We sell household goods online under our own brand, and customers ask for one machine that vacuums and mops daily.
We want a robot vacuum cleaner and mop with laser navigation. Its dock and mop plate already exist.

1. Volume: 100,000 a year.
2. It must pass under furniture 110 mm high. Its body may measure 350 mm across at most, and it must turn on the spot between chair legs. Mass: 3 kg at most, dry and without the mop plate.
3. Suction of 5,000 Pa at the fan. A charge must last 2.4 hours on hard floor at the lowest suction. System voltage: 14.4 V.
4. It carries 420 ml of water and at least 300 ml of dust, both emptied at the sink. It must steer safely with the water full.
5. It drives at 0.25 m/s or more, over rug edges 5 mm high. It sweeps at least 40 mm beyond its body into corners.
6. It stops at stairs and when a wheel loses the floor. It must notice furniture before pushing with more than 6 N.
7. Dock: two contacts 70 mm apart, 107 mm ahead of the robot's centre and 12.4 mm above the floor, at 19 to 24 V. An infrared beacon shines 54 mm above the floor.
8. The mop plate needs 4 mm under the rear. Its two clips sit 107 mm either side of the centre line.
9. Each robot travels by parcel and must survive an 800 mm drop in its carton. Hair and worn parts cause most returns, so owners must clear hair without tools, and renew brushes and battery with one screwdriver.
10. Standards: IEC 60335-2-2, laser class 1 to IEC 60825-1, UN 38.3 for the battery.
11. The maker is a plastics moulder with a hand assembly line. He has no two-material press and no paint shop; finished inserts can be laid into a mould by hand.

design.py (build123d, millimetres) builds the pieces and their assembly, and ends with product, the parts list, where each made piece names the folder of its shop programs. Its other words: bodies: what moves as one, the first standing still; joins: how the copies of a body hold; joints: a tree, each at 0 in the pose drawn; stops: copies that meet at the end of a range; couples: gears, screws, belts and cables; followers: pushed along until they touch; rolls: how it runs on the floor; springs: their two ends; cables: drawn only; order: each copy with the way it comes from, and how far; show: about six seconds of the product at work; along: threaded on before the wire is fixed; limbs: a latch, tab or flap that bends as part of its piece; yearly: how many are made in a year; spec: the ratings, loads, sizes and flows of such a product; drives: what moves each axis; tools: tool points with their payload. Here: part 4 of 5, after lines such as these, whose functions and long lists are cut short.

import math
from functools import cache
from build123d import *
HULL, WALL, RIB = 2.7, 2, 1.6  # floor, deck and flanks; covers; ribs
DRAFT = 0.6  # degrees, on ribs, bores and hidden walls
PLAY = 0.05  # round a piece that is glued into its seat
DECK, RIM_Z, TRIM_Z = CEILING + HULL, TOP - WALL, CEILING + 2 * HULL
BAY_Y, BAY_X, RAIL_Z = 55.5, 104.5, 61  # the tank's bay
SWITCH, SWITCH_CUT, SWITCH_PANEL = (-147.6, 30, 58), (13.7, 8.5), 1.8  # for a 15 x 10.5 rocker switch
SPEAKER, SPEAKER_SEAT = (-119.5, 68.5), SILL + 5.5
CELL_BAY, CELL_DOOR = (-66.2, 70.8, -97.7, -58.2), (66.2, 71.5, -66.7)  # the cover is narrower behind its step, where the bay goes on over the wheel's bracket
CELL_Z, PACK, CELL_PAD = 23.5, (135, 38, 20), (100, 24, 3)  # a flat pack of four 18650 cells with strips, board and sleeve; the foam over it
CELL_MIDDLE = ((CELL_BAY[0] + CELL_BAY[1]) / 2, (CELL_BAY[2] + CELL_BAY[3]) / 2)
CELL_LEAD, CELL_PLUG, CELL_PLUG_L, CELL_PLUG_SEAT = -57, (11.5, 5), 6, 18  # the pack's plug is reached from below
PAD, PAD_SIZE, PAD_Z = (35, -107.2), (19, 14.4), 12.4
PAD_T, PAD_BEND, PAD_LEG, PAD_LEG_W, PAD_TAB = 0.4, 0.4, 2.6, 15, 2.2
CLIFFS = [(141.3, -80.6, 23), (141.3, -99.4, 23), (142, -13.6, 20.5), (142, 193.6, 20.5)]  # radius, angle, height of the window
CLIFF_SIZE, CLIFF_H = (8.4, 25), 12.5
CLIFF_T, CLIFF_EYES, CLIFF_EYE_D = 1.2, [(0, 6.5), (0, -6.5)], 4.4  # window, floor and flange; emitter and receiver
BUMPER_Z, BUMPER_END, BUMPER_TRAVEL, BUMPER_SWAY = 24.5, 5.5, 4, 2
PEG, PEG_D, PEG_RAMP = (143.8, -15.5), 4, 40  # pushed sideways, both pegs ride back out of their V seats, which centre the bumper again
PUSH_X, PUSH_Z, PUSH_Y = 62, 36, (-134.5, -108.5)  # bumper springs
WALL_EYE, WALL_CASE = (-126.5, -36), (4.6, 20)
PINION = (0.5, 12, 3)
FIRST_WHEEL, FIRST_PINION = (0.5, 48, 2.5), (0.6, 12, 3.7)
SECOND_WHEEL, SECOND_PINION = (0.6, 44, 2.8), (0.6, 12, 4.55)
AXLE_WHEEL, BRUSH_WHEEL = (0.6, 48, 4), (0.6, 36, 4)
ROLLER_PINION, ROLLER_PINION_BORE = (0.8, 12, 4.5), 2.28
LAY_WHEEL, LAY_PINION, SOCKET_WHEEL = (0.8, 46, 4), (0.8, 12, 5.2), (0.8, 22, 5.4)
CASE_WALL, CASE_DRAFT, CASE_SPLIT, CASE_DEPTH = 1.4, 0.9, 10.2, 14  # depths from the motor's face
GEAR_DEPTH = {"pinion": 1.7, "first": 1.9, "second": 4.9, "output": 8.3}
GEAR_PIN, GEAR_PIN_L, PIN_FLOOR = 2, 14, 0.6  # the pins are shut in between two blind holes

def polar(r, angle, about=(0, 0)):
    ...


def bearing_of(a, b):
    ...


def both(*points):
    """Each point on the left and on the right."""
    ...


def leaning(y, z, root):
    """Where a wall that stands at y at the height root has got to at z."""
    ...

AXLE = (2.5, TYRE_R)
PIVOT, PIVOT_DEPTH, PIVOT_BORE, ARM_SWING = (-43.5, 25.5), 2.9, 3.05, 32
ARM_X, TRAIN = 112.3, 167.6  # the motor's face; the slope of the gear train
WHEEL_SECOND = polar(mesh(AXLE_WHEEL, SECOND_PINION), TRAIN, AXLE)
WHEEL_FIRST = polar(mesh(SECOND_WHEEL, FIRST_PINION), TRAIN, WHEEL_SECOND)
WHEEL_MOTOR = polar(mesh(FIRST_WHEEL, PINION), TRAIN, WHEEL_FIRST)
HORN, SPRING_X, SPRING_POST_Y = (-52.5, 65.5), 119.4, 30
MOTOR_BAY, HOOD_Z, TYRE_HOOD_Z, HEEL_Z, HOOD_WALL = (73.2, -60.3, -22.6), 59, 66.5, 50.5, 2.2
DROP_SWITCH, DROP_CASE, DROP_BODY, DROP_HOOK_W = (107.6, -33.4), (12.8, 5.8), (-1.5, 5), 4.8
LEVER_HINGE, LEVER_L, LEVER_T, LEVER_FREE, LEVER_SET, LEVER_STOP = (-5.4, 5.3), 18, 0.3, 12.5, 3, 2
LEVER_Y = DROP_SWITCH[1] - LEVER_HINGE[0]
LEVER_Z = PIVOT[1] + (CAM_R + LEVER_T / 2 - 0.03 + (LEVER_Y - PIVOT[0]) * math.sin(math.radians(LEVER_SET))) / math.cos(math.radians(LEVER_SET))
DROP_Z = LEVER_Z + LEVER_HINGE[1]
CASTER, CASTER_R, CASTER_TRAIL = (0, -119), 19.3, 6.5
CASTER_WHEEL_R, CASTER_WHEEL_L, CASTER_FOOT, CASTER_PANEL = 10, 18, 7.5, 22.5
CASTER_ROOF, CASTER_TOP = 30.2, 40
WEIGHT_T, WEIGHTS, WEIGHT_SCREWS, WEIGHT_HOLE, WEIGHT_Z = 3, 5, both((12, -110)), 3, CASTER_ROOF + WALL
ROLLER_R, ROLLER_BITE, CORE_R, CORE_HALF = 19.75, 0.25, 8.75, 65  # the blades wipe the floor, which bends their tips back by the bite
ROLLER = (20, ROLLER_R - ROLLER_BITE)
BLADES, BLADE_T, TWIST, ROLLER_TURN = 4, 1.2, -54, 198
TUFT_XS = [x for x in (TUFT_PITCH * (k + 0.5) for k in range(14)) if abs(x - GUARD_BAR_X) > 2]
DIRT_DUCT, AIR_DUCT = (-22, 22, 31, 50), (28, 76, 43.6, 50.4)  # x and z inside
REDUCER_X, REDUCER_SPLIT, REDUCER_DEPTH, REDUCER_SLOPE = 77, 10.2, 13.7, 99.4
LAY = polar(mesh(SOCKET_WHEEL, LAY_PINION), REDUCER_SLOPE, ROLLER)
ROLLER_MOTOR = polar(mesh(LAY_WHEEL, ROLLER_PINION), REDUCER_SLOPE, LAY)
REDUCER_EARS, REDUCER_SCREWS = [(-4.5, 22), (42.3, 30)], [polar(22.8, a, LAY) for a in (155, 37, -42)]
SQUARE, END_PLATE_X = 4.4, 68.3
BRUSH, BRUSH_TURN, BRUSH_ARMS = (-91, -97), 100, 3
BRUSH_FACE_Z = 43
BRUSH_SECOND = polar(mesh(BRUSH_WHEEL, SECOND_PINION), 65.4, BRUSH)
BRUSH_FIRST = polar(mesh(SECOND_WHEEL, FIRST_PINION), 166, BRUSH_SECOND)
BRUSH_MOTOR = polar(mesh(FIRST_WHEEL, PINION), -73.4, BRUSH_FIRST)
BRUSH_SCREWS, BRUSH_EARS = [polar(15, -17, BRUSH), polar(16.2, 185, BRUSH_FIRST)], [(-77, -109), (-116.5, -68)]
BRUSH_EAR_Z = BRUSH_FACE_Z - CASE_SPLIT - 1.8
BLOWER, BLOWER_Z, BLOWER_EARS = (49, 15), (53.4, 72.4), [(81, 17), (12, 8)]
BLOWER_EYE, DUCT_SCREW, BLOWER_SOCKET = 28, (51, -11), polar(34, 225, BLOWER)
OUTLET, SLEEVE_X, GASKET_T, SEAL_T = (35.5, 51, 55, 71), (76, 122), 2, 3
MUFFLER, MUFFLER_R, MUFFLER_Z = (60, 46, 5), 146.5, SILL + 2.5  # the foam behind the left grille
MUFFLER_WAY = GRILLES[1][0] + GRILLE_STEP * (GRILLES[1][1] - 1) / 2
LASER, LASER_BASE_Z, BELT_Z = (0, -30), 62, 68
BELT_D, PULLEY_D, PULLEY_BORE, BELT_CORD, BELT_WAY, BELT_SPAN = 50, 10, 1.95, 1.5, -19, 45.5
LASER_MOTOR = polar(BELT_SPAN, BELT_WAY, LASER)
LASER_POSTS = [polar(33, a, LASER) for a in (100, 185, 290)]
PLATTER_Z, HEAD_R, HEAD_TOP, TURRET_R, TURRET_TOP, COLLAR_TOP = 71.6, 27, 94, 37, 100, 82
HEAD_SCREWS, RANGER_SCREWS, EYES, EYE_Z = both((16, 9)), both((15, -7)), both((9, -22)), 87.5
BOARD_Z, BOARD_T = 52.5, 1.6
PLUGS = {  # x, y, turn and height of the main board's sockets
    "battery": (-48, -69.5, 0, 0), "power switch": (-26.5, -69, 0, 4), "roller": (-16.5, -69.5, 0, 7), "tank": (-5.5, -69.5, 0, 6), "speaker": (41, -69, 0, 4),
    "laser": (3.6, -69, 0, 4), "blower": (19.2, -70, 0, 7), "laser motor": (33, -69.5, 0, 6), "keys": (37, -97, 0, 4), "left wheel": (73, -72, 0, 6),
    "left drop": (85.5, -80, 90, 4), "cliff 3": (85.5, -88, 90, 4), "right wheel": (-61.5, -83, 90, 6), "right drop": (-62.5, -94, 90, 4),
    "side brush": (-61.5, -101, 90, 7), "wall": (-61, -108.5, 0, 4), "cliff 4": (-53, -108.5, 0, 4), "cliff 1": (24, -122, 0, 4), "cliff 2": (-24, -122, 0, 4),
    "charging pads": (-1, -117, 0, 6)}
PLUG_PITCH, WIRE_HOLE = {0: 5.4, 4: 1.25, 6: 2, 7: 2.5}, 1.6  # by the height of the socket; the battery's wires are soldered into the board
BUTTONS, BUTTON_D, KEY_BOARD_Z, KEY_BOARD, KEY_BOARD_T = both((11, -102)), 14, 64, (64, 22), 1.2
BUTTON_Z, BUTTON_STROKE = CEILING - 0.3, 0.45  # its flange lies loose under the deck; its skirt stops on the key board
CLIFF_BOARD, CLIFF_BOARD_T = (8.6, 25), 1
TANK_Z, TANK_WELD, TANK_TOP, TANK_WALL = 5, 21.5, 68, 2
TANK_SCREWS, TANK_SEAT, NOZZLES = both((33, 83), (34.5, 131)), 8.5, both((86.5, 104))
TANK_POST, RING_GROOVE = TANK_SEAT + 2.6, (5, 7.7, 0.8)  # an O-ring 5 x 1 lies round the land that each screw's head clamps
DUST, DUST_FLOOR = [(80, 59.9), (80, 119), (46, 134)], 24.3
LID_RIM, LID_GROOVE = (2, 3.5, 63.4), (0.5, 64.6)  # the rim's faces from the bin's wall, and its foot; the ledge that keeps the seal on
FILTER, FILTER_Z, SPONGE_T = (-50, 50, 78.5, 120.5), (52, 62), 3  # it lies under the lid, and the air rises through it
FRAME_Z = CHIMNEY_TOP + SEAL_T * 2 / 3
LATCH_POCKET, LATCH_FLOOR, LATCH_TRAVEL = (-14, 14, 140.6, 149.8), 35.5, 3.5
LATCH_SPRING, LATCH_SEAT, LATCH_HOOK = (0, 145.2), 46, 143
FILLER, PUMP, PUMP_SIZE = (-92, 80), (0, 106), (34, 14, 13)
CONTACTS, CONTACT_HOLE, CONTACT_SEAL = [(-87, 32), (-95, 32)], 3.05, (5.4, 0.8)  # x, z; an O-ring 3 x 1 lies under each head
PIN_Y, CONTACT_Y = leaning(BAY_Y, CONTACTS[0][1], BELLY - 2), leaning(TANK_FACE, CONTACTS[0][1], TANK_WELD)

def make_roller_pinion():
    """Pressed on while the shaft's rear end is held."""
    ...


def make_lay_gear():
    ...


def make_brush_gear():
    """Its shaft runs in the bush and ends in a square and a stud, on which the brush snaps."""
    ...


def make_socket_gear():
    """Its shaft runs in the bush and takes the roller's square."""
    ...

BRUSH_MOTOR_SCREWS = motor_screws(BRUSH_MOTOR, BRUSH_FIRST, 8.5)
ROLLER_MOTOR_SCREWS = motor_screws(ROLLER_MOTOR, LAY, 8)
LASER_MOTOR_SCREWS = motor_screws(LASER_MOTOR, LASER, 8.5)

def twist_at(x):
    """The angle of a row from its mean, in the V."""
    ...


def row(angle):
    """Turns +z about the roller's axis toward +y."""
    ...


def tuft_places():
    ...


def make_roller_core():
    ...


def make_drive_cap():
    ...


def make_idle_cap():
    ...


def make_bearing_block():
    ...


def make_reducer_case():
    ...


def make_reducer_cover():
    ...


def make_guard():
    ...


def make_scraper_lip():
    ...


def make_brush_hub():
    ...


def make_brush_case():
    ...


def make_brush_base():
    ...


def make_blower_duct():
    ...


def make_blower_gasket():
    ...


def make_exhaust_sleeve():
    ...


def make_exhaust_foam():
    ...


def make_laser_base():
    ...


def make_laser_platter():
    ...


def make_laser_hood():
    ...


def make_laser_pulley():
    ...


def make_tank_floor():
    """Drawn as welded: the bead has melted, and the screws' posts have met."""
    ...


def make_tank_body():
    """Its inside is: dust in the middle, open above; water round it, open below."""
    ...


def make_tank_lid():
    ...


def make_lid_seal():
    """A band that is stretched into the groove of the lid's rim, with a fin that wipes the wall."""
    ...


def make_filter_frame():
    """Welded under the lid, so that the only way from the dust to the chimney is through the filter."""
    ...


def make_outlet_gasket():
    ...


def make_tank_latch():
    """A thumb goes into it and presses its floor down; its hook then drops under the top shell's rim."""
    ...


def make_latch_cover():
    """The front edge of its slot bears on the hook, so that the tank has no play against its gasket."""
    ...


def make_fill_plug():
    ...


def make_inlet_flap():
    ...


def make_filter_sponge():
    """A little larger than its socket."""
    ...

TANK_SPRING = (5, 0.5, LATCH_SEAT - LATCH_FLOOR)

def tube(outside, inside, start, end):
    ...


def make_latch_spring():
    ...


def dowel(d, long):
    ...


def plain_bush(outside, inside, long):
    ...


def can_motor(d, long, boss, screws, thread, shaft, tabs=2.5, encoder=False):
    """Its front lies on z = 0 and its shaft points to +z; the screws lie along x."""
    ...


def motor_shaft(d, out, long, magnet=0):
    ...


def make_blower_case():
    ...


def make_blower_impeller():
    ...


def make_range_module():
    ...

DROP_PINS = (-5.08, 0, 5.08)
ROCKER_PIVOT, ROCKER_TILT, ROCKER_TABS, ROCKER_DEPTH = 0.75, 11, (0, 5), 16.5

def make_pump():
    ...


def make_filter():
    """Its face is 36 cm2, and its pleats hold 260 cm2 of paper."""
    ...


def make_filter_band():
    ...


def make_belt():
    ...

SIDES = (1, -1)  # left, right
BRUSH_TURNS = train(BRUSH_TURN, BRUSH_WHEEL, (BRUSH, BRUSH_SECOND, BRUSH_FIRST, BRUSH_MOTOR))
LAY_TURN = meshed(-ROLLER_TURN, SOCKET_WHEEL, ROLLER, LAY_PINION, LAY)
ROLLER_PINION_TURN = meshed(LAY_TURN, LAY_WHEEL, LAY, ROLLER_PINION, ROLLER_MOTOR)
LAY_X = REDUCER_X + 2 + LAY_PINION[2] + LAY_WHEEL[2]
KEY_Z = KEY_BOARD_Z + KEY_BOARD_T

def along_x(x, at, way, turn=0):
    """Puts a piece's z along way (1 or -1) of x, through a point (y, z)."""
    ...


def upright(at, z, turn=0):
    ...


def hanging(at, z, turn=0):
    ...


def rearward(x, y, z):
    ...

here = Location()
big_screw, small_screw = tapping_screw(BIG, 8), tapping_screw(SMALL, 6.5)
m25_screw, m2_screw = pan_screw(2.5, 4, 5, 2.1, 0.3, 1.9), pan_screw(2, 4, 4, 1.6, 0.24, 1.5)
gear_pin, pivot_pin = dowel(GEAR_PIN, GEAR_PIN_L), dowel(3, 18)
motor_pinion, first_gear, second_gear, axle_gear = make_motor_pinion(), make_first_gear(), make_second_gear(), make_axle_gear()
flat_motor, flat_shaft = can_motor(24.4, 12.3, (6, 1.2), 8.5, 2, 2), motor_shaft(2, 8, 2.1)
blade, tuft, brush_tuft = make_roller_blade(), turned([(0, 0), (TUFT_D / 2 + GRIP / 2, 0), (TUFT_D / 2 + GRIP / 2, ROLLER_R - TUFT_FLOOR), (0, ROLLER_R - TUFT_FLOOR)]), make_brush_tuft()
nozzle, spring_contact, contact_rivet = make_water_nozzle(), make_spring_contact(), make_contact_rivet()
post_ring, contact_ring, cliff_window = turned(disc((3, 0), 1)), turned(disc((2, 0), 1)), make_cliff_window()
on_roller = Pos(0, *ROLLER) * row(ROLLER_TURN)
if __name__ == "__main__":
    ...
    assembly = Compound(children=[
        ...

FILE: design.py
        here * make_reducer_case(),  # Reducer case-1
        here * make_reducer_cover(),  # Reducer cover-1
        *[along_x(-REDUCER_X - WALL, p, -1) * big_screw for p in REDUCER_EARS],  # Reducer screw
        *[along_x(-REDUCER_X - REDUCER_SPLIT - 1.7, p, -1) * small_screw for p in REDUCER_SCREWS],  # Reducer cover screw
        along_x(-REDUCER_X, ROLLER_MOTOR, -1, REDUCER_SLOPE + 90) * can_motor(27.7, 37.8, (10, 2), 8, 2.5, 2.3, 5),  # Roller motor-1
        along_x(-REDUCER_X, ROLLER_MOTOR, -1) * motor_shaft(2.3, 12, 2.9),  # Roller motor shaft-1
        *[along_x(-REDUCER_X - 1.5, p, -1) * m25_screw for p in ROLLER_MOTOR_SCREWS],  # Roller motor screw
        along_x(ROLLER_PINION[2] - LAY_X - 0.3, ROLLER_MOTOR, -1, ROLLER_PINION_TURN) * make_roller_pinion(),  # Roller pinion-1
        along_x(-LAY_X, LAY, 1, LAY_TURN) * make_lay_gear(),  # Lay gear-1
        along_x(2.5 - REDUCER_X, LAY, -1) * dowel(3, 16),  # Lay pin-1
        along_x(-REDUCER_X - 1.6, ROLLER, -1, -ROLLER_TURN) * make_socket_gear(),  # Socket gear-1
        along_x(6.5 - REDUCER_X, ROLLER, -1) * plain_bush(12, 8, 8),  # Socket bush-1
        on_roller * make_roller_core(),  # Roller core-1
        *[on_roller * row(360 * k / BLADES) * blade for k in range(BLADES)],  # Roller blade
        *[on_roller * place * tuft for place in tuft_places()],  # Roller tuft
        along_x(-CORE_HALF, ROLLER, -1, -ROLLER_TURN) * make_drive_cap(),  # Drive cap-1
        along_x(CORE_HALF, ROLLER, 1, -ROLLER_TURN) * make_idle_cap(),  # Idle cap-1
        along_x(CORE_HALF - 4.5, ROLLER, 1) * dowel(4, 12),  # Roller pin-1
        here * make_bearing_block(),  # Bearing block-1

        along_x(END_PLATE_X, ROLLER, 1) * plain_bush(8, 4.03, 4),  # Roller bush-1
        here * make_guard(),  # Guard-1
        here * make_scraper_lip(),  # Scraper lip-1
        # side brush
        here * make_brush_case(),  # Brush case-1
        here * make_brush_base(),  # Brush base-1
        *[hanging(p, BRUSH_EAR_Z) * small_screw for p in BRUSH_SCREWS],  # Brush case screw
        *[upright(p, BRUSH_EAR_Z + 1.8) * small_screw for p in BRUSH_EARS],  # Brush drive screw
        hanging(BRUSH_MOTOR, BRUSH_FACE_Z, bearing_of(*BRUSH_MOTOR_SCREWS)) * flat_motor,  # Brush motor-1
        hanging(BRUSH_MOTOR, BRUSH_FACE_Z) * flat_shaft,  # Brush motor shaft-1
        *[hanging(p, BRUSH_FACE_Z - CASE_WALL) * m2_screw for p in BRUSH_MOTOR_SCREWS],  # Brush motor screw
        hanging(BRUSH_MOTOR, BRUSH_FACE_Z - GEAR_DEPTH["pinion"], BRUSH_TURNS[2]) * motor_pinion,  # Motor pinion-3
        hanging(BRUSH_FIRST, BRUSH_FACE_Z - GEAR_DEPTH["first"], BRUSH_TURNS[1]) * first_gear,  # First gear-3
        hanging(BRUSH_SECOND, BRUSH_FACE_Z - GEAR_DEPTH["second"], BRUSH_TURNS[0]) * second_gear,  # Second gear-3
        *[hanging(p, BRUSH_FACE_Z - PIN_FLOOR) * gear_pin for p in (BRUSH_FIRST, BRUSH_SECOND)],  # Gear pin
        hanging(BRUSH, BRUSH_FACE_Z - GEAR_DEPTH["output"], BRUSH_TURN) * make_brush_gear(),  # Brush gear-1
        hanging(BRUSH, BRUSH_FACE_Z - CASE_DEPTH + CASE_WALL + 0.2) * plain_bush(10, 6, 10),  # Brush bush-1
        upright(BRUSH, 0, BRUSH_TURN) * make_brush_hub(),  # Brush hub-1
        *[upright(BRUSH, 0, BRUSH_TURN + 360 * k / BRUSH_ARMS) * brush_tuft for k in range(BRUSH_ARMS)],  # Brush tuft
        # blower
        here * make_blower_duct(),  # Blower duct-1
        upright(DUCT_SCREW, AIR_DUCT[2]) * big_screw,  # Duct screw-1
        upright(BLOWER, AIR_DUCT[3] + RIB) * make_blower_gasket(),  # Blower gasket-1
        here * make_blower_case(),  # Blower-1
        upright(BLOWER, 0) * make_blower_impeller(),  # Impeller-1
        *[upright(p, BLOWER_Z[0] + WALL) * big_screw for p in BLOWER_EARS],  # Blower screw
        here * make_exhaust_sleeve(),  # Exhaust sleeve-1
        Rot(0, 0, MUFFLER_WAY - 90) * Pos(0, leaning(MUFFLER_R, RIM_Z + 0.5, MUFFLER_Z), MUFFLER_Z) * Rot(90 + DRAFT, 0, 0) * make_exhaust_foam(),  # Exhaust foam-1
        # laser scanner
        here * make_laser_base(),  # Laser base-1
        *[hanging(p, LASER_BASE_Z) * small_screw for p in LASER_POSTS],  # Laser screw
        upright(LASER, LASER_BASE_Z - 5) * tube(32, 23.9, 0, 7),  # Laser outer ring-1
        upright(LASER, LASER_BASE_Z - 5) * tube(23.8, 20, 0, 7),  # Laser inner ring-1
        upright(LASER, LASER_BASE_Z - 7.4) * tube(14, 6, 0, 3),  # Fixed coil-1
        upright(LASER, LASER_BASE_Z - 4) * tube(15.9, 6, 0, 2),  # Turning coil-1
        upright(LASER, 0) * make_laser_platter(),  # Laser platter-1
        upright(LASER, 0) * make_laser_hood(),  # Laser hood-1
        upright(LASER, 0) * make_range_module(),  # Range module-1
        *[upright(LASER, 0) * hanging(p, PLATTER_Z - RIB) * small_screw for p in HEAD_SCREWS],  # Hood screw
        *[upright(LASER, 0) * hanging(p, PLATTER_Z - RIB) * m2_screw for p in RANGER_SCREWS],  # Range module screw
        upright(LASER_MOTOR, LASER_BASE_Z, BELT_WAY + 90) * flat_motor,  # Laser motor-1
        upright(LASER_MOTOR, LASER_BASE_Z) * flat_shaft,  # Laser motor shaft-1
        *[upright(p, LASER_BASE_Z + WALL) * m2_screw for p in LASER_MOTOR_SCREWS],  # Laser motor screw
        upright(LASER_MOTOR, 0) * make_laser_pulley(),  # Laser pulley-1
        upright(LASER, BELT_Z, BELT_WAY) * make_belt(),  # Laser belt-1
        # tank
        here * make_tank_floor(),  # Tank floor-1
        here * make_tank_body(),  # Tank body-1
        *[hanging(p, TANK_SEAT) * big_screw for p in TANK_SCREWS],  # Tank screw
        *[upright(p, TANK_POST - RING_GROOVE[2] / 2) * post_ring for p in TANK_SCREWS],  # Tank O-ring
        here * make_tank_lid(),  # Tank lid-1
        upright((0, 0), LID_GROOVE[1] + PLAY) * make_lid_seal(),  # Lid seal-1
        here * make_tank_latch(),  # Tank latch-1
        upright(LATCH_SPRING, LATCH_FLOOR) * make_latch_spring(),  # Latch spring-1
        here * make_latch_cover(),  # Latch cover-1
        upright(FILLER, TANK_TOP) * make_fill_plug(),  # Fill plug-1
        *[upright(p, TANK_Z + TANK_WALL + 0.2) * nozzle for p in NOZZLES],  # Water nozzle
        upright(PUMP, TANK_Z + TANK_WALL) * make_pump(),  # Pump-1
        *[Pos(x, CONTACT_Y, z) * Rot(90, 0, 0) * contact_rivet for x, z in CONTACTS],  # Tank contact
        *[rearward(x, CONTACT_Y + CONTACT_SEAL[1] / 2, z) * contact_ring for x, z in CONTACTS],  # Contact O-ring
        Pos(0, DUST[0][1] + TANK_TOP * math.tan(math.radians(DRAFT)), 0) * Rot(90 + DRAFT, 0, 0) * Pos(0, 0, -0.5) * make_inlet_flap(),  # Inlet flap-1
        here * make_filter_frame(),  # Filter frame-1
        upright((0, 0), FRAME_Z - SEAL_T) * make_outlet_gasket(),  # Outlet gasket-1
        here * make_filter(),  # Filter-1
        here * make_filter_band(),  # Filter gasket-1
        upright((0, 0), FILTER_Z[0] - SPONGE_T) * make_filter_sponge(),  # Filter sponge-1
    ])


# ================================================================ the product
BLACK, GLOSS, TEAL = "#262626 plastic", "glossy black plastic", "#3fd0e0 plastic"
MADE = {
    ("PC-ABS", BLACK): ["Chassis", "Bumper", "Bumper strip", "Top shell", "Turret cap", "Battery cover", "Left wheel bracket", "Right wheel bracket", "Roller housing",
                        "Drive cap", "Cliff case"],
    ("PC-ABS", GLOSS): ["Left arm case", "Right arm case", "Left arm cover", "Right arm cover"],
    ("PC", GLOSS): ["Trim plate"],
    ("ABS", BLACK): ["Reducer case", "Reducer cover", "Brush case", "Brush base", "Blower duct", "Laser base", "Laser platter", "Laser hood", "Idle cap", "Bearing block"],
    ("ABS", TEAL): ["Roller core"],
    ("PA6", GLOSS): ["Wheel hub", "Caster wheel"],
    ("acetal (POM)", GLOSS): ["Caster cup"],
    ("acetal (POM)", TEAL): ["Tank latch"],
    ("acetal (POM)", "white plastic"): ["Motor pinion", "Second gear", "Socket gear", "Laser pulley"],
    ("PA6", "#e6dfc8 plastic"): ["First gear", "Axle gear", "Brush gear", "Lay gear"],
    ("PC", "#3a3a3c plastic"): ["Bumper window", "Cliff window", "Button"],
    ("PC", "#2a8088 clear plastic"): ["Guard"],
    ("PC", "#3a3c3e clear plastic"): ["Tank floor"],
    ("PC", "#3a3c3e translucent plastic"): ["Tank body", "Tank lid", "Filter frame", "Latch cover"],
    ("TPU", "#303030 rubber"): ["Tyre"],
    ("TPU", TEAL): ["Brush hub"],
    ("TPE", "black rubber"): ["Scraper lip"],
    ("silicone", TEAL): ["Roller blade"],
    ("silicone", "#9a9a9a rubber"): ["Lid seal", "Fill plug", "Water nozzle"],
    ("rubber EPDM", "black rubber"): ["Exhaust sleeve", "Inlet flap"],
    ("foam", "#404040 rubber"): ["Bay gasket", "Duct gasket", "Blower gasket", "Outlet gasket", "Exhaust foam", "Filter sponge", "Battery pad"],
    ("brass C260", "nickel"): ["Charging pad"],
    ("cold-heading steel C10C", "nickel"): ["Wheel axle", "Caster stem"],
    ("steel DC01", "zinc steel"): ["Nose weight"],
    ("spring steel", "steel"): ["Arm spring", "Bumper spring"],
    ("stainless steel 304", "stainless steel"): ["Latch spring", "Roller pinion"],
    ("FR4", "green"): ["Main board", "Key board", "Cliff board"],
}
STANDARD = {  # the machine screws carry a locking patch
    "TAPPING 2.6x8": ["Cover screw", "Shell screw", "Housing screw", "Reducer screw", "Duct screw", "Blower screw", "Turret screw"],
    "TAPPING 2.6x20": ["Weight screw"],
    "TAPPING 2.2x6.5": ["Board screw", "Key board screw", "Strip screw", "Arm screw", "Reducer cover screw", "Brush case screw",
                        "Brush drive screw", "Laser screw", "Hood screw"],
    "ISO7045 M2.5x4": ["Wheel motor screw", "Roller motor screw"],
    "ISO7045 M2x4": ["Brush motor screw", "Laser motor screw", "Range module screw"],
    "ISO2338 2x14": ["Gear pin"], "ISO2338 3x18": ["Pivot pin"], "ISO2338 3x16": ["Lay pin"], "ISO2338 2x24": ["Caster axle"], "ISO2338 4x12": ["Roller pin"],
    "BEARING 6804": ["Laser outer ring", "Laser inner ring"],
}


def tapped(points, d, pitch, z=0, deep=-3):
    return [{"male": False, "d": d, "pitch": pitch, "from": [*p, z], "to": [*p, z + deep]} for p in points]


def unit(name, material, finish, grams, **more):
    return {"bought": name, "material": material, "finish": finish, "grams": grams, **more}


def motor(piece, name, grams, shaft_grams, screws, d, pitch):
    return {piece: unit(name, "steel", "zinc steel", grams, threads=tapped(both((screws, 0)), d, pitch)), piece + " shaft": unit(name, "steel", "steel", shaft_grams)}


def bush(size, grams):
    return unit(f"sintered bronze bush {size}", "sintered bronze SINT-A50, oil-soaked", "bronze", grams)


BLOWER_UNIT = "brushless DC motor with radial blower and driver, 14.4 V 40 W, 36000 rpm, 5000 Pa"  # the tips run at 89 m/s; 0.55 of rho u^2 is 5.2 kPa
FILTER_UNIT = "pleated HEPA filter cartridge 100 x 42 x 10 with a foam gasket"
COIL_UNIT = "rotary transformer with optical data link and index, 5 V 0.5 A"
DROP_UNIT = "subminiature microswitch with long lever, 13 x 6, 3 A, PCB"
TACT_UNIT = "tactile switch 6 x 6 x 5, surface mount, 1.6 N"
SPEAKER_UNIT = "small loudspeaker 20 x 4, 8 ohm, 0.5 W"
ROCKER_UNIT = "rectangular rocker switch 15 x 10.5, cut-out 13.5 x 8.5, 1-pole, 3 A"
BOUGHT = {
    **motor("Wheel motor", "brushed DC motor 370 with knurled shaft and Hall encoder, 12 V 3 W, 6000 rpm", 58, 2.5, 8.5, 2.5, 0.45),
    **motor("Roller motor", "small brushed DC motor 385, 12 V, 9500 rpm", 75.2, 0.48, 8, 2.5, 0.45),
    **motor("Brush motor", "brushed DC motor RF-300 with knurled shaft, 12 V 1 W, 7000 rpm", 21.6, 0.24, 8.5, 2, 0.4),
    **motor("Laser motor", "small brushed DC motor 300, 6 V, 5000 rpm", 21.6, 0.24, 8.5, 2, 0.4),
    "Blower": unit(BLOWER_UNIT, "PBT-GF30", "black plastic", 110), "Impeller": unit(BLOWER_UNIT, "PBT-GF30", "grey plastic", 25),
    "Battery": unit("lithium-ion pack of four 18650 cells, 14.4 V 3200 mAh, 135 x 38 x 20, with protection board and thermistor", "cells in a PVC sleeve", "#2a5fb0 plastic", 205),
    "Battery socket": unit("3-pole wire socket MR30, 15 A", "PA6", "yellow plastic", 1), "Battery plug": unit("3-pole wire plug MR30, 15 A", "PA6", "yellow plastic", 1),
    "Tank screw": {"bought": "TAPPING 2.6x8", "material": "stainless steel 304", "finish": "stainless steel"},
    "Tank O-ring": {"bought": "ORING 5x1", "material": "rubber EPDM", "finish": "black rubber"},
    "Contact O-ring": {"bought": "ORING 3x1", "material": "rubber EPDM", "finish": "black rubber"},
    "Pump": unit("submersible micro diaphragm pump, 5 V 1 W, foot inlet, two outlets, with an anti-drip valve that opens at 5 kPa", "PP", "#3a3a3a plastic", 14),  # a full tank presses with 0.6
    "Range module": unit("laser triangulation range module with brass inserts, class 1, 5 V 1 W", "PC", "black plastic", 14, threads=tapped(RANGER_SCREWS, 2, 0.4, PLATTER_Z, 3)),
    "Fixed coil": unit(COIL_UNIT, "ferrite", "copper", 2), "Turning coil": unit(COIL_UNIT, "ferrite", "copper", 2),
    "Laser belt": unit("round drive belt 1.5 mm, endless, 185 long", "polyurethane", "black rubber", 0.4, flexible=True),
    "Drop switch": unit(DROP_UNIT, "pbt", "black plastic", 0.45), "Drop lever": unit(DROP_UNIT, "stainless steel 301", "stainless steel", 0.1),
    "Drop terminal": unit(DROP_UNIT, "brass", "silver-plated", 0.066),
    "Tact switch": unit(TACT_UNIT, "pa6", "black plastic", 0.25), "Tact plunger": unit(TACT_UNIT, "pom", "grey plastic", 0.03),
    "Light barrier": unit("slotted light barrier, side-mounted, gap 4", "PC", "black plastic", 0.5),
    "Wall sensor": unit("infrared wall distance sensor, 3.3 V", "PC", "black plastic", 1.5),
    "Power switch": unit(ROCKER_UNIT, "pa66", "black plastic", 1.4), "Power rocker": unit(ROCKER_UNIT, "pa66", "black plastic", 0.5),
    "Speaker": unit(SPEAKER_UNIT, "zinc steel", "zinc steel", 2.4), "Speaker cone": unit(SPEAKER_UNIT, "paper or polyester film", "black", 0.08, flexible=True),
    "Speaker gasket": unit(SPEAKER_UNIT, "grey board", "grey", 0.04), "Speaker terminal": unit(SPEAKER_UNIT, "epoxy board with solder pads", "green", 0.01),
    "Spring contact": unit("spring-loaded contact pin 3 x 10 with a knurled barrel, 2 mm stroke, 1 A", "brass", "gold", 0.3),
    "Tank contact": unit("contact rivet 6.5 x 3 x 5 with a potted lead", "stainless steel 316", "stainless steel", 0.4),
    "Filter": unit(FILTER_UNIT, "paper in a PP frame", "white", 8), "Filter gasket": unit(FILTER_UNIT, "foam", "#404040 rubber", 0.2),
    "Axle bush": bush("4 x 8 x 8", 2), "Roller bush": bush("4 x 8 x 4", 1), "Socket bush": bush("8 x 12 x 8", 3.3), "Brush bush": bush("6 x 10 x 10", 3.3),
    "Roller tuft": unit("tuft of nylon bristles 2.3 x 14", "nylon bristles", "#4a4a4a plastic", 0.04, flexible=True),
    "Brush tuft": unit("tuft of nylon bristles 3.4 x 1.8 x 55", "nylon bristles", "#3a3a3a plastic", 0.25, flexible=True),
}


def copies(name, *numbers):
    """copies("Pin", 3) is Pin-1 to Pin-3; copies("Pin", 4, 6) is Pin-4 to Pin-6."""
    return [f"{name}-{k}" for k in range(numbers[0] if len(numbers) > 1 else 1, numbers[-1] + 1)]


def one(*names, n=1):
    return [f"{name}-{n}" for name in names]


def put(names, way=None, travel=30, **more):
    return {"put": names if isinstance(names, list) else [names], **({"from": list(way), "travel": travel} if way else {}), **more}


def hinge(name, on, at, axis, **more):
    return {"name": name, "type": "hinge", "on": on, "moves": name, "at": list(at), "axis": list(axis), **more}


def slide(name, on, at, axis, travel, **more):
    return {"name": name, "type": "slide", "on": on, "moves": name, "at": list(at), "axis": list(axis), "range": [0, travel], **more}


def geared(follows, drive, small, wheel, between):
    return {"follows": follows, "drive": drive, "ratio": -wheel[1] / small[1], "between": between}


UP, DOWN, LEFT, RIGHT, REAR, FRONT = (0, 0, 1), (0, 0, -1), (1, 0, 0), (-1, 0, 0), (0, 1, 0), (0, -1, 0)
TUFTS, TANK_OUT, BUMPER_TURN = BLADES * 2 * len(TUFT_XS), 110, 0.5
bodies, joints, couples, joins, stops, springs, followers, drives, wheel_steps = {"frame": []}, [], [], [], [], [], [], [], []


def gear_train(name, on, n, axis, places, wheel, output, shaft):
    """The two cluster gears and the motor's rotor behind a driven axis."""
    parts = (("second gear", [f"Second gear-{n}"]), ("first gear", [f"First gear-{n}"]), ("rotor", [f"Motor pinion-{n}", shaft]))
    for (part, members), at in zip(parts, places):
        bodies[f"{name} {part}"] = members
        joints.append(hinge(f"{name} {part}", on, at, axis))
    couples.extend([geared(f"{name} second gear", name, SECOND_PINION, wheel, [f"Second gear-{n}", output]),
                    geared(f"{name} first gear", f"{name} second gear", FIRST_PINION, SECOND_WHEEL, [f"First gear-{n}", f"Second gear-{n}"]),
                    geared(f"{name} rotor", f"{name} first gear", PINION, FIRST_WHEEL, [f"Motor pinion-{n}", f"First gear-{n}"])])
    joins.append([f"Motor pinion-{n}", shaft, "press"])


for n, (side, hand) in enumerate(zip(SIDES, ("Left", "Right")), 1):
    arm, wheel, lever = (f"{hand.lower()} {part}" for part in ("arm", "wheel", "drop switch"))
    case, cover, bracket = one(f"{hand} arm case", f"{hand} arm cover", f"{hand} wheel bracket")
    out, inward, x = (side, 0, 0), (-side, 0, 0), side * (ARM_X + 5)
    pins, motor_screws_n, arm_screws = copies("Gear pin", 2 * n - 1, 2 * n), copies("Wheel motor screw", 2 * n - 1, 2 * n), copies("Arm screw", 3 * n - 2, 3 * n)
    bodies[arm] = [case, cover, *one("Wheel motor", "Axle bush", n=n), *pins, *motor_screws_n, *arm_screws]
    bodies[wheel] = one("Wheel hub", "Tyre", "Wheel axle", "Axle gear", n=n)
    bodies[lever] = [f"Drop lever-{n}"]
    clear = {"after": {"side brush": 180 / BRUSH_ARMS}} if side < 0 else {}
    joints += [hinge(arm, "frame", (x, *PIVOT), RIGHT, range=[0, ARM_SWING], lifted=True, **clear), hinge(wheel, arm, (x, *AXLE), LEFT),
               hinge(lever, "frame", (side * DROP_SWITCH[0], LEVER_Y, LEVER_Z), LEFT, range=[LEVER_STOP - LEVER_SET, LEVER_FREE - LEVER_SET])]
    gear_train(wheel, arm, n, LEFT, [(x, *p) for p in (WHEEL_SECOND, WHEEL_FIRST, WHEEL_MOTOR)], AXLE_WHEEL, f"Axle gear-{n}", f"Wheel motor shaft-{n}")
    joins += [[f"Tyre-{n}", f"Wheel hub-{n}", "overmould"], [f"Wheel axle-{n}", f"Wheel hub-{n}", "press"], [f"Wheel axle-{n}", f"Axle gear-{n}", "press"],
              [f"Axle bush-{n}", case, "press"], *[[pin, case, "press"] for pin in pins], [f"Pivot pin-{n}", bracket, "press"],
              [f"Drop switch-{n}", "Chassis-1", "snap"], [f"Charging pad-{n}", "Chassis-1", "stake"], [f"Spring contact-{n}", "Chassis-1", "press"],
              [f"Light barrier-{n}", "Main board-1", "solder"], [f"Tact switch-{n}", "Key board-1", "solder"],
              [f"Water nozzle-{n}", "Tank floor-1", "press"], [f"Tank contact-{n}", "Tank body-1", "glue"]]
    stops += [{"joint": arm, "at": end, "between": [case, "Chassis-1"]} for end in (0, ARM_SWING)]
    springs += [{"copy": f"Arm spring-{n}", "from": [arm, [side * SPRING_X, HORN[0] + 1.8, HORN[1]]], "to": ["frame", [side * SPRING_X, SPRING_POST_Y - 2, HORN[1]]]},
                {"copy": f"Bumper spring-{n}", "from": ["bumper", [side * PUSH_X, PUSH_Y[0], PUSH_Z]], "to": ["frame", [side * PUSH_X, PUSH_Y[1], PUSH_Z]]}]
    followers.append({"joint": lever, "between": [f"Drop lever-{n}", case], "toward": 1})
    drives.append({"joint": wheel, "by": one("Wheel motor", "Wheel motor shaft", n=n), "rated": 0.12, "peak": 0.7, "speed": 540})
    bodies[f"button {n}"] = one("Button", "Tact plunger", n=n)
    joints.append(slide(f"button {n}", "frame", (*BUTTONS[n - 1], BUTTON_Z), DOWN, 0.25))
    wheel_steps += [
        {"group": f"{wheel} rim", "steps": [put(f"Wheel hub-{n}"), put(f"Tyre-{n}", inward), put(f"Wheel axle-{n}", inward, 35)]},
        {"group": f"{wheel} module", "steps": [
            put(case), put(f"Axle bush-{n}", inward), put(pins, out), put(one("Wheel motor", "Wheel motor shaft", n=n), inward), put(motor_screws_n, out),
            put(f"Motor pinion-{n}", out), put(f"@{wheel} rim", inward, 40), put(f"First gear-{n}", out), put(f"Second gear-{n}", out), put(f"Axle gear-{n}", out),
            put(cover, out), put(arm_screws, out), put(bracket, DOWN, 40), put(f"Pivot pin-{n}", out)]},
        put(f"@{wheel} module", DOWN, 80), put(copies("Cover screw", 8)[n + 1::2], DOWN), put(f"Arm spring-{n}", UP),
        put(one("Drop switch", "Drop lever", "Drop terminal", n=n), UP)]

bodies |= {
    "caster": one("Caster cup", "Caster stem", "Caster axle"), "caster wheel": ["Caster wheel-1"],
    "roller": [*one("Roller core", "Drive cap", "Idle cap", "Roller pin", "Socket gear"), *copies("Roller blade", BLADES), *copies("Roller tuft", TUFTS)],
    "roller lay gear": ["Lay gear-1"], "roller rotor": one("Roller pinion", "Roller motor shaft"),
    "side brush": [*one("Brush hub", "Brush gear"), *copies("Brush tuft", BRUSH_ARMS)],
    "blower": ["Impeller-1"],
    "laser head": [*one("Laser platter", "Laser hood", "Range module", "Laser inner ring", "Turning coil"), *copies("Hood screw", 2), *copies("Range module screw", 2)],
    "laser rotor": one("Laser pulley", "Laser motor shaft"),
    "bumper": [*one("Bumper", "Bumper window", "Bumper strip"), *copies("Strip screw", 6)],
    "tank": [*one("Tank floor", "Tank body", "Latch cover", "Latch spring", "Fill plug", "Pump", "Inlet flap"),
             *copies("Tank screw", 4), *copies("Tank O-ring", 4), *copies("Water nozzle", 2), *copies("Tank contact", 2), *copies("Contact O-ring", 2)],
    "tank latch": ["Tank latch-1"], "tank lid": one("Tank lid", "Lid seal", "Filter frame", "Outlet gasket", "Filter", "Filter gasket", "Filter sponge"),
    "power switch": ["Power rocker-1"],
}
joints += [
    hinge("caster", "frame", (*CASTER, CASTER_ROOF + 5), UP), hinge("caster wheel", "caster", (0, CASTER[1] + CASTER_TRAIL, CASTER_WHEEL_R), LEFT),
    hinge("roller", "frame", (0, *ROLLER), LEFT), hinge("roller lay gear", "frame", (-LAY_X + 4, *LAY), LEFT), hinge("roller rotor", "frame", (-REDUCER_X, *ROLLER_MOTOR), LEFT),
    hinge("side brush", "frame", (*BRUSH, 27), UP), hinge("blower", "frame", (*BLOWER, BLOWER_Z[1] - 1), DOWN),
    hinge("laser head", "frame", (*LASER, LASER_BASE_Z), UP), hinge("laser rotor", "frame", (*LASER_MOTOR, LASER_BASE_Z), UP),
    # the bumper floats in its plane: pushed on a flank, it goes back on that side, and only that side's flag cuts its beam
    {**slide("bumper", "frame", (0, PEG[1], PUSH_Z), REAR, BUMPER_TRAVEL), "type": "turn-slide", "about": list(UP),
     "range": {"slide": [0, BUMPER_TRAVEL], "turn": [-BUMPER_TURN, BUMPER_TURN]}, "after": {"bumper.slide": BUMPER_TRAVEL / 2}},
    slide("tank", "frame", (0, 100, RAIL_Z), REAR, TANK_OUT, comes_out=True, after={"tank latch": LATCH_TRAVEL}),
    slide("tank latch", "tank", (*LATCH_SPRING, 60), DOWN, LATCH_TRAVEL),
    slide("tank lid", "tank", (0, 95, TANK_TOP), UP, 25, comes_out=True, after={"tank latch": LATCH_TRAVEL, "tank": TANK_OUT}, holds_by=one("Lid seal", "Tank body")),
    hinge("power switch", "frame", (SWITCH[0] - ROCKER_PIVOT, *SWITCH[1:]), UP, range=[0, 2 * ROCKER_TILT], holds_by=one("Power rocker", "Power switch")),
]
gear_train("side brush", "frame", 3, UP, [(*p, BRUSH_FACE_Z - 5) for p in (BRUSH_SECOND, BRUSH_FIRST, BRUSH_MOTOR)], BRUSH_WHEEL, "Brush gear-1", "Brush motor shaft-1")
couples += [geared("roller lay gear", "roller", LAY_PINION, SOCKET_WHEEL, one("Lay gear", "Socket gear")),
            geared("roller rotor", "roller lay gear", ROLLER_PINION, LAY_WHEEL, one("Roller pinion", "Lay gear")),
            {"follows": "laser rotor", "drive": "laser head", "between": one("Laser pulley", "Laser platter"), "belt": "Laser belt-1"}]
stops += [{"joint": "bumper.slide", "at": 0, "between": one("Bumper strip", "Chassis")}, {"joint": "bumper.slide", "at": BUMPER_TRAVEL, "between": one("Bumper", "Chassis")},
          {"joint": "tank latch", "at": 0, "between": one("Tank latch", "Latch cover")}, {"joint": "tank latch", "at": LATCH_TRAVEL, "between": one("Tank latch", "Tank body")}]
springs.append({"copy": "Latch spring-1", "from": ["tank", [*LATCH_SPRING, LATCH_FLOOR]], "to": ["tank latch", [*LATCH_SPRING, LATCH_FLOOR + TANK_SPRING[2]]]})
drives += [{"joint": "roller", "by": one("Roller motor", "Roller motor shaft"), "rated": 0.045, "peak": 0.28, "speed": 6800},
           {"joint": "side brush", "by": one("Brush motor", "Brush motor shaft"), "rated": 0.025, "peak": 0.12, "speed": 780},
           {"joint": "blower", "by": one("Blower", "Impeller"), "rated": 0.0085, "peak": 0.02, "speed": 216000},
           {"joint": "laser head", "by": one("Laser motor", "Laser motor shaft"), "rated": 0.002, "peak": 0.009, "speed": 1800}]
joins += [[*one(a, b), how] for a, b, how in (  # the sleeve and the lid's seal are stretched on, and the plug holds by its contacts
    ("Battery cover", "Chassis", "snap"), ("Guard", "Chassis", "snap"), ("Scraper lip", "Guard", "press"), ("Wall sensor", "Chassis", "glue"), ("Speaker", "Chassis", "glue"),
    ("Bay gasket", "Chassis", "glue"), ("Duct gasket", "Chassis", "glue"), ("Battery socket", "Chassis", "glue"), ("Battery plug", "Battery socket", "press"),
    ("Trim plate", "Top shell", "glue"), ("Power switch", "Top shell", "snap"), ("Bumper window", "Bumper", "weld"),
    ("Caster stem", "Caster cup", "press"), ("Caster axle", "Caster cup", "snap"), ("Lay pin", "Reducer case", "press"), ("Socket bush", "Reducer case", "press"),
    ("Roller pinion", "Roller motor shaft", "press"), ("Drive cap", "Roller core", "glue"), ("Idle cap", "Roller core", "glue"), ("Roller pin", "Idle cap", "press"),
    ("Roller bush", "Bearing block", "press"), ("Brush bush", "Brush base", "press"), ("Brush hub", "Brush gear", "snap"), ("Blower gasket", "Blower duct", "glue"), ("Exhaust sleeve", "Blower", "press"),
    ("Exhaust foam", "Top shell", "glue"), ("Laser outer ring", "Laser base", "glue"), ("Laser inner ring", "Laser platter", "glue"),
    ("Fixed coil", "Laser base", "glue"), ("Turning coil", "Laser platter", "glue"), ("Laser pulley", "Laser motor shaft", "press"),
    ("Tank floor", "Tank body", "weld"), ("Latch cover", "Tank body", "weld"), ("Lid seal", "Tank lid", "press"), ("Fill plug", "Tank body", "press"),
    ("Filter frame", "Tank lid", "weld"), ("Outlet gasket", "Filter frame", "glue"), ("Filter gasket", "Filter frame", "press"), ("Filter sponge", "Filter frame", "press"),
    ("Battery pad", "Chassis", "glue"), ("Inlet flap", "Tank body", "glue"))]  # the flap is glued along its top edge only
joins += [*[[c, "Chassis-1", "glue"] for c in copies("Cliff case", 4)], *[[b, c, "glue"] for b, c in zip(copies("Cliff board", 4), copies("Cliff case", 4))],
          *[[w, c, "weld"] for w, c in zip(copies("Cliff window", 4), copies("Cliff case", 4))], *[[c, "Roller core-1", "snap"] for c in copies("Roller blade", BLADES)],
          *[[c, "Roller core-1", "press"] for c in copies("Roller tuft", TUFTS)],  # each tuft is driven in with a wire staple
          *[[c, "Brush hub-1", "overmould"] for c in copies("Brush tuft", BRUSH_ARMS)], *[[c, "Brush case-1", "press"] for c in copies("Gear pin", 5, 6)]]


def off_roller(angle):
    return (0, *polar(1, 90 - ROLLER_TURN - angle))


tuft_angles = [360 * (k + 0.5) / BLADES + twist_at(x) for k in range(BLADES) for x in TUFT_XS]
body_steps = [
    *[{"group": f"cliff sensor {n}", "steps": [put(f"Cliff case-{n}"), put(f"Cliff window-{n}", DOWN), put(f"Cliff board-{n}", UP)]} for n in (1, 2, 3, 4)],
    put("Chassis-1"), put(copies("Charging pad", 2), DOWN), *[put(f"@cliff sensor {n}", UP) for n in (1, 2, 3, 4)], put("Battery pad-1", DOWN, 50),
    put("Bay gasket-1", REAR), put("Duct gasket-1", FRONT, 10), put("Wall sensor-1", UP, 50),
    put(one("Speaker", "Speaker cone", "Speaker gasket", "Speaker terminal"), UP),
    {"group": "caster", "steps": [put("Caster wheel-1"), put("Caster axle-1", LEFT), put("Caster cup-1", UP)]},
    put("@caster", DOWN, 40), put("Caster stem-1", UP), *[put(plate, UP, 50) for plate in copies("Nose weight", WEIGHTS)], put(copies("Weight screw", 2), UP),
    {"group": "roller drive", "steps": [
        put("Reducer case-1"), put("Socket bush-1", LEFT), put("Lay pin-1", RIGHT), put(one("Roller motor", "Roller motor shaft"), LEFT),
        put(copies("Roller motor screw", 2), RIGHT), put("Roller pinion-1", RIGHT), put("Socket gear-1", RIGHT), put("Lay gear-1", RIGHT), put("Reducer cover-1", RIGHT),
        put(copies("Reducer cover screw", 3), RIGHT), put("Roller housing-1", LEFT, 50), put(copies("Reducer screw", 2), RIGHT)]},
    put("@roller drive", UP, 70), put(copies("Housing screw", 4), UP), put(copies("Spring contact", 2), REAR),
    {"group": "brush drive", "steps": [
        put("Brush case-1"), put(copies("Gear pin", 5, 6), DOWN), put(one("Brush motor", "Brush motor shaft"), UP), put(copies("Brush motor screw", 2), DOWN),
        put("Motor pinion-3", DOWN), put("First gear-3", DOWN), put("Second gear-3", DOWN), put("Brush gear-1", DOWN), put("Brush base-1", DOWN),
        put("Brush bush-1", DOWN), put(copies("Brush case screw", 2), DOWN)]},
    put("@brush drive", UP, 60), put(copies("Brush drive screw", 2), UP),
    *wheel_steps,
    put("Blower duct-1", path=[[0, -3, 0], [0, 0, 40]]), put("Duct screw-1", UP), put("Blower gasket-1", UP),
    {"group": "blower", "steps": [put(one("Blower", "Impeller")), put("Exhaust sleeve-1", LEFT)]},
    put("@blower", UP), put(copies("Blower screw", 2), UP),
    {"group": "main board", "steps": [put("Main board-1"), put(copies("Light barrier", 2), UP)]},
    put("@main board", UP), put(copies("Board screw", 4), UP), put("Battery socket-1", UP, 50),  # the socket hangs on the board's own leads

    {"group": "laser head", "steps": [
        put("Laser platter-1"), put("Turning coil-1", DOWN), put("Range module-1", UP), put(copies("Range module screw", 2), DOWN),
        put("Laser hood-1", UP), put(copies("Hood screw", 2), DOWN)]},
    {"group": "laser scanner", "steps": [
        put("Laser base-1"), put("Fixed coil-1", UP), put(one("Laser outer ring", "Laser inner ring"), UP), put(one("Laser motor", "Laser motor shaft"), DOWN),
        put(copies("Laser motor screw", 2), UP), put("Laser pulley-1", UP), put("@laser head", UP), put("Laser belt-1", in_place="wound")]},  # it is stretched on
    {"group": "key board", "steps": [put("Key board-1"), *[put(one("Tact switch", "Tact plunger", n=n), UP) for n in (1, 2)]]},
    {"group": "top", "steps": [
        put("Top shell-1"), put("Trim plate-1", UP), put("Turret cap-1", UP), put(copies("Turret screw", 3), DOWN), put("@laser scanner", DOWN, 80),
        put(copies("Laser screw", 3), DOWN), put(copies("Button", 2), DOWN), put("@key board", DOWN, 50), put(copies("Key board screw", 2), DOWN),
        put(one("Power switch", "Power rocker"), RIGHT), put("Exhaust foam-1", DOWN, 60)]},
    put("@top", UP, 70), put(copies("Shell screw", 8), DOWN, 60),  # its leads are plugged in while it stands on edge beside the chassis
    put(copies("Bumper spring", 2), FRONT, 40),
    {"group": "bumper", "steps": [put("Bumper-1"), put("Bumper window-1", REAR)]},
    put("@bumper", FRONT, 170), put("Bumper strip-1", DOWN), put(copies("Strip screw", 6), DOWN),
    put("Battery-1", path=[[-7, 0, -6], [0, 0, -40]], turn={"at": [CELL_BAY[1] - 4, CELL_MIDDLE[1], CELL_Z + 4.5], "axis": list(FRONT), "angle": 18}),  # left end first
    put("Battery plug-1", path=[[0, -6, 0], [0, 0, -30]]),
    put("Battery cover-1", DOWN), put(copies("Cover screw", 2), DOWN),  # its rear hooks go in first, and it swings up
    {"group": "side brush", "steps": [put(copies("Brush tuft", BRUSH_ARMS)), put("Brush hub-1", UP)]},
    put("@side brush", DOWN),
    {"group": "bearing block", "steps": [put("Bearing block-1"), put("Roller bush-1", RIGHT)]},
    {"group": "roller", "steps": [
        put("Roller core-1"), *[put(copies("Roller tuft", 2 * k + 1, 2 * k + 2), off_roller(a), 15) for k, a in enumerate(tuft_angles)],
        *[put(f"Roller blade-{k + 1}", off_roller(360 * k / BLADES), 20) for k in range(BLADES)],
        put("Drive cap-1", RIGHT), put("Idle cap-1", LEFT), put("Roller pin-1", LEFT), put("@bearing block", LEFT)]},
    put("@roller", path=[[7, 0, 0], [0, 0, -50]]),
    {"group": "guard", "steps": [put("Guard-1"), put("Scraper lip-1", UP)]},
    put("@guard", DOWN),  # its rear hooks go in first, and it swings up
]
order = [
    *[step for step in body_steps if "group" in step], {"group": "body", "steps": [step for step in body_steps if "put" in step]},
    {"group": "tank lid", "steps": [put("Tank lid-1"), put("Filter frame-1", DOWN), put("Outlet gasket-1", DOWN), put("Lid seal-1", in_place="wound"),
                                    put(one("Filter", "Filter gasket"), DOWN), put("Filter sponge-1", DOWN)]},
    {"group": "tank top", "steps": [put("Tank body-1"), put(copies("Contact O-ring", 2), FRONT), put(copies("Tank contact", 2), FRONT)]},
    put("Tank floor-1"), put("Pump-1", UP), put(copies("Water nozzle", 2), DOWN), put(copies("Tank O-ring", 4), UP),
    put("@tank top", UP, 60),  # the contacts' leads are soldered to the pump and potted while the halves lie side by side; then the seam is welded
    put(copies("Tank screw", 4), DOWN), put("Inlet flap-1", path=[[0, 5, 0], [0, 0, 50]]),
    put("Latch spring-1", UP), put("Tank latch-1", UP), put("Latch cover-1", UP), put("Fill plug-1", UP), put("@tank lid", UP),
    put("@body", FRONT, TANK_OUT, aside={"Tank latch-1": [0, 0, -LATCH_TRAVEL]}),  # it is the tank that is pushed into the body, and its latch gives way
]


def cable(d, colour, *stations, body="frame"):
    """Each station is a point, or a point and the way that the cable runs there."""
    return {"d": d, "finish": f"{colour} rubber", "through": [[body, *map(list, s if len(s) == 2 else [s])] for s in stations]}


def core(plug, pin, d, colour, *stations):
    """A wire that ends on the main board, so many pins from the middle of its socket."""
    x, y, turn, high = PLUGS[plug]
    return cable(d, colour, *stations, ((*polar(pin * PLUG_PITCH[high], turn, (x, y)), BOARD_Z + BOARD_T + high), DOWN))


def lead(plug, d, colours, ends, leaving, *way, body="frame", pins=None):
    """Its cores leave the terminals at ends, run side by side along the way, and end in one plug: on neighbouring pins about its middle, or on those given."""
    cores = []
    for k, (colour, end) in enumerate(zip(colours, ends)):
        place, route = k - (len(ends) - 1) / 2, [end, *way, PLUGS[plug]]
        beside = [(*polar(place * (d + 0.1), bearing_of(a, b) + 90, p), p[2]) for a, p, b in zip(route, route[1:], route[2:])]
        cores.append(core(plug, pins[k] if pins else place, d, colour, (end, leaving), *beside))
        cores[-1]["through"][0][0] = body
    return cores


def terminals(at, z, pitch, turn=0, count=2):
    return [(*polar((k - (count - 1) / 2) * pitch, turn, at), z) for k in range(count)]


def cliff_socket(n):
    r, angle, z = CLIFFS[n - 1]
    return terminals(polar(r, angle), z + CLIFF_H + CLIFF_T + CLIFF_BOARD_T + 2.9, 1.3, angle + 90, 3)


def drop_terminals(side):
    """Common and normally open: a broken lead reads as a dropped wheel."""
    return [(side * (DROP_SWITCH[0] - 0.6), DROP_SWITCH[1] - y, DROP_Z + 4.2) for y in DROP_PINS[:2]]


def motor_socket(side):
    return [(side * (ARM_X - 35), *polar(k * 2.5, TRAIN, polar(10.4, TRAIN - 90, WHEEL_MOTOR))) for k in (-1, 0, 1)]


# Rails
#   VM     14.4 V, 10.5 A at most: the pack, through its 15 A plug, the 12 A fuse and a P-FET that cuts every motor; the rocker switch works its gate.
#          At their limits the drives and +5V draw 2.8 + 4 + 2 x 1.4 + 0.3 + 0.6 A. The pack has its own protection and thermistor. The 12 V motors are chopped to their rating.
#   DOCK   19 to 24 V: the two pads feed a MAX1873 charger, which holds 0.6 A and 16.8 V by itself, on the pack's side of the P-FET.
#   +5V    2 A step-down from VM or DOCK, so that a flat pack can be charged: pump, laser motor, loudspeaker amplifier, and through a switch the laser head.
#   +3V3   0.8 A regulator from +5V: controller, radio, gyro, keys, and through a switch the encoders and the cliff, wall and bumper sensors.
# Loads and inputs; each lead has the name of its socket
#   left wheel, right wheel   motor on a DRV8871 H-bridge, limited to 1.4 A, shorted to brake; Hall encoder on a timer input; 6 cores
#   roller                    low-side FET, 0.85 A; a comparator at its shunt limits it to 4 A, and the controller stops a jam; 2 cores, each on two 3 A pins
#   side brush                low-side FET, 0.1 A, 0.3 A stalled; a shunt shows a jam, and the controller stops it; 2 cores
#   blower                    its own driver on VM, 2.8 A, with speed input and tacho output; 4 cores
#   laser motor, tank         low-side FETs on +5V; the pump's current crosses to the tank by two spring contacts, which also tell that it is in
#   laser                     switched 5 V, range data and index, through the rotary transformer to the range module
#   left drop, right drop, cliff 1 to 4, wall, keys   controller inputs; a dropped wheel or a cliff stops the wheels
#   The bumper's light barriers and the dock receiver stand on the main board.
# On a hard floor at the lowest suction it takes 19 W: blower 7, roller 5, wheels 3, side brush 1, laser and logic 3.
PAIR, TRIO = ("red", "black"), ("red", "white", "black")
POWER_FIRST = ("red", "black", "white")  # where pins 1 and 2 feed the load
WHEEL_PINS, FIVE_PINS, FOUR_PINS = (-2.5, -1.5, 1.5), (-2, -1, 0), (-1.5, -0.5, 1.5)  # pins 1, 2, 5 of six; 1, 2, 3 of five; 1, 2, 4 of four
CELL_PLUG_Z = CELL_PLUG_SEAT + PLAY + CELL_PLUG[1] / 2
PUMP_TOP = TANK_Z + TANK_WALL + PUMP_SIZE[2]
HOSE_Y, HOSE_Z = PUMP[1] + PUMP_SIZE[1] / 2 + 3, TANK_Z + TANK_WALL + 9
cables = [
    *[cable(2.2, colour, ((x, CELL_BAY[3] - CELL_PLUG_L, CELL_PLUG_Z), FRONT), (x + 6, -75, 17.4), ((x + 17, -85, CELL_Z), UP))
      for (x, _, _), colour in zip(terminals((CELL_LEAD, 0), 0, 3.5, 180, 3), TRIO[::-1])],
    *lead("battery", 2.2, TRIO[::-1], terminals((CELL_LEAD, CELL_BAY[3] + 8), CELL_PLUG_Z, 3.5, 180, 3), REAR, (-58, -44.5, 29), (-57, -47, 43), (-55, -50, 56), (-50, -60, 65)),
    *lead("power switch", 1.1, ("blue", "blue"), [(SWITCH[0] + ROCKER_DEPTH, SWITCH[1] + y, SWITCH[2]) for y in ROCKER_TABS], LEFT,
          (-123, 36, 60), (-112, 42, 63), (-94, 45, 63), (-48, 44, 64), (-30, 26, 66), (-34, -2, 58), (-40, -24, 53), (-36, -48, 54), (-28, -62, 63)),
    *[core("charging pads", -s, 1.3, colour, ((s * PAD[0], PAD[1] - PAD_SIZE[1] / 2 + PAD_TAB / 2, PAD_Z + PAD_LEG), UP), (s * 41, -114, 25), (s * 44, -114, 36), (s * 44, -114.5, 55),
           (s * 34, -116 - s, 63), (s * 8, -117 - s, 65)) for s, colour in zip(SIDES, PAIR)],
    *lead("left wheel", 1.4, POWER_FIRST, motor_socket(1), UP, (77.5, -40, 61), (77, -49, 68), (74, -64, 67), body="left arm", pins=WHEEL_PINS),
    *lead("right wheel", 1.4, POWER_FIRST, motor_socket(-1), UP, (-77.5, -40, 61), (-76, -49, 68), (-65, -75, 67), body="right arm", pins=WHEEL_PINS),
    *lead("left drop", 0.9, ("blue", "blue"), drop_terminals(1), RIGHT, (96, -38, 68), (91, -58, 67), (88, -74, 65)),
    *lead("right drop", 0.9, ("blue", "blue"), drop_terminals(-1), LEFT, (-96, -38, 68), (-88, -62, 67), (-68, -88, 65)),
    *lead("roller", 1.4, PAIR, [(42.8 - REDUCER_X, *polar(9.1, REDUCER_SLOPE + a, ROLLER_MOTOR)) for a in (90, -90)], LEFT,
          (-27, -2, 53), (-23, -16, 50), (-22, -38, 49), (-16, -52, 52), (-16, -61, 66), pins=(-1, 1)),
    *lead("side brush", 1.1, PAIR, terminals(BRUSH_MOTOR, BRUSH_FACE_Z + 14.8, 16.1, bearing_of(*BRUSH_MOTOR_SCREWS)), UP, (-88, -96, 65), (-68, -100, 65)),
    *lead("blower", 1.5, POWER_FIRST, terminals(polar(3, 225, BLOWER_SOCKET), BLOWER_Z[0] + 2.5, 2.5, -45, 3), (-0.6, -0.8, 0), (22, -26, 52), (24, -44, 50), (23, -55, 56), (21, -62, 66),
          pins=FIVE_PINS),
    # the top's three leads lie in loops, so that they can be plugged in while it stands beside the chassis
    *lead("laser motor", 0.9, PAIR, terminals(LASER_MOTOR, LASER_BASE_Z - 14.8, 16.1, BELT_WAY + 90), DOWN, (46, -33, 41), (47, -25, 49), (44, -16, 40), (34, -14, 28), (14, -14, 26),
          (6, -15, 34), (14, -17, 42), (27, -19, 47), (29, -32, 48), (27, -48, 47), (29, -59, 54), (32, -64, 63)),
    *lead("laser", 1, POWER_FIRST, terminals(LASER, LASER_BASE_Z - 7, 2, 0, 3), DOWN, (-1, -22, 48), (-4, -14, 38), (-16, -12, 26), (-40, -12, 25), (-48, -13, 33), (-40, -15, 41),
          (-14, -17, 43), (4, -21, 47), (8, -34, 48), (5, -50, 48), (3, -58, 57), (3, -63, 64), pins=FIVE_PINS),
    *[cable(0.9, colour, ((x, LASER[1] + 5, LASER_BASE_Z - 2), UP), (x, -26, 68), ((x, LASER[1] - 4, PLATTER_Z + 3), FRONT), body="laser head") for x, colour in zip((-2, 2), PAIR)],
    *lead("keys", 0.9, TRIO, terminals((0, BUTTONS[0][1] + KEY_BOARD[1] / 2 - 1), KEY_Z + 1.5, 1.5, 180, 3), REAR, (8, -84, 66), (40, -80, 67), (58, -64, 66), (61, -32, 60),
          (62, -19, 55), (69, -18, 52), (69, -34, 54), (68, -58, 63), (56, -82, 67), (41, -92, 64), pins=FOUR_PINS),
    *[wire for n, s in ((1, 1), (2, -1)) for wire in lead(f"cliff {n}", 0.9, TRIO, cliff_socket(n), UP, (s * 23, -139, 56), (s * 23.5, -130, 64), pins=FOUR_PINS)],
    *lead("cliff 3", 0.9, TRIO, cliff_socket(3), UP, (135, -42, 56), (127, -55, 65), (112, -64, 66), (91, -83, 63), pins=FOUR_PINS),
    *lead("cliff 4", 0.9, TRIO, cliff_socket(4), UP, (-135, -43, 55), (-127, -57, 65), (-104, -76, 69), (-80, -103, 68), (-59, -108, 64), pins=FOUR_PINS),
    *lead("wall", 0.9, TRIO, terminals((WALL_EYE[0], WALL_EYE[1] - 10), HOOD_Z + 6, 1.3, 0, 3), FRONT, (-120, -61, 68), (-100, -88, 68), (-68, -108, 63)),
    *lead("speaker", 0.9, PAIR, terminals((SPEAKER[0], SPEAKER[1] - 7), SPEAKER_SEAT - 2.2, 2), FRONT,
          (-119, 54, 31), (-116, 51, 44), (-106, 49, 54), (-88, 49, 56), (-44, 48, 57), (-22, 30, 57), (-6, -2, 52), (14, -12, 51), (19, -30, 47), (19, -52, 45), (36, -60, 44), (41, -62.5, 54), (41, -64, 62)),
    *[core("tank", -s / 2, 1.3, colour, ((x, BAY_Y - 6.7, z), FRONT), (x + 1, 43.5, 39), (x + 8, 44 + s, 50), (-46, 43 + s, 54), (s - 25, 28, 55), (s - 18, -2, 49), (s - 14, -24, 47),
           (s - 9, -50, 50), (s - 6, -60, 63)) for (x, z), colour, s in zip(CONTACTS, PAIR, SIDES)],
    # the pump's leads are long enough to be soldered while the tank's halves lie side by side
    *[cable(1.3, colour, ((x, CONTACT_Y + 5, z), REAR), (x + 1, 72, 27), (-88 + 2 * s, 88, 17), (-72, 112 - 2 * s, 12), (-48, 120 - 2 * s, 11), (-44 + 2 * s, 104, 11), (-60, 90 - 2 * s, 12),
            (-46, 92 - 2 * s, 19), ((-PUMP_SIZE[0] / 2, PUMP[1] - 3 * s, PUMP_TOP - 6), LEFT), body="tank") for (x, z), colour, s in zip(CONTACTS, PAIR, SIDES)],
    # hoses from the pump to the nozzles
    *[cable(3.4, "clear silicone", ((9 + 8 * s, HOSE_Y, HOSE_Z), (s, 0, 0)), (s * 58, 111, 17.5), (s * 77, 106, 19.5), ((*NOZZLES[k], TANK_Z + TANK_WALL + 6), DOWN), body="tank")
      for k, s in enumerate(SIDES)],
]

WORK = {"roller": 1500, "side brush": 480, "laser head": 720, "blower": 2000}


def at_work(second, **moves):
    return {**{joint: rate * second for joint, rate in WORK.items()}, **moves}


pieces = {name: {"folder": name.lower().replace(" ", "_"), "material": material, "finish": finish} for (material, finish), names in MADE.items() for name in names}
pieces |= {name: {"bought": size, "finish": "blackened steel" if size.startswith("TAPPING") else "steel"} for size, names in STANDARD.items() for name in names}
pieces["Charging pad"]["set"] = pieces["Tank floor"]["set"] = True
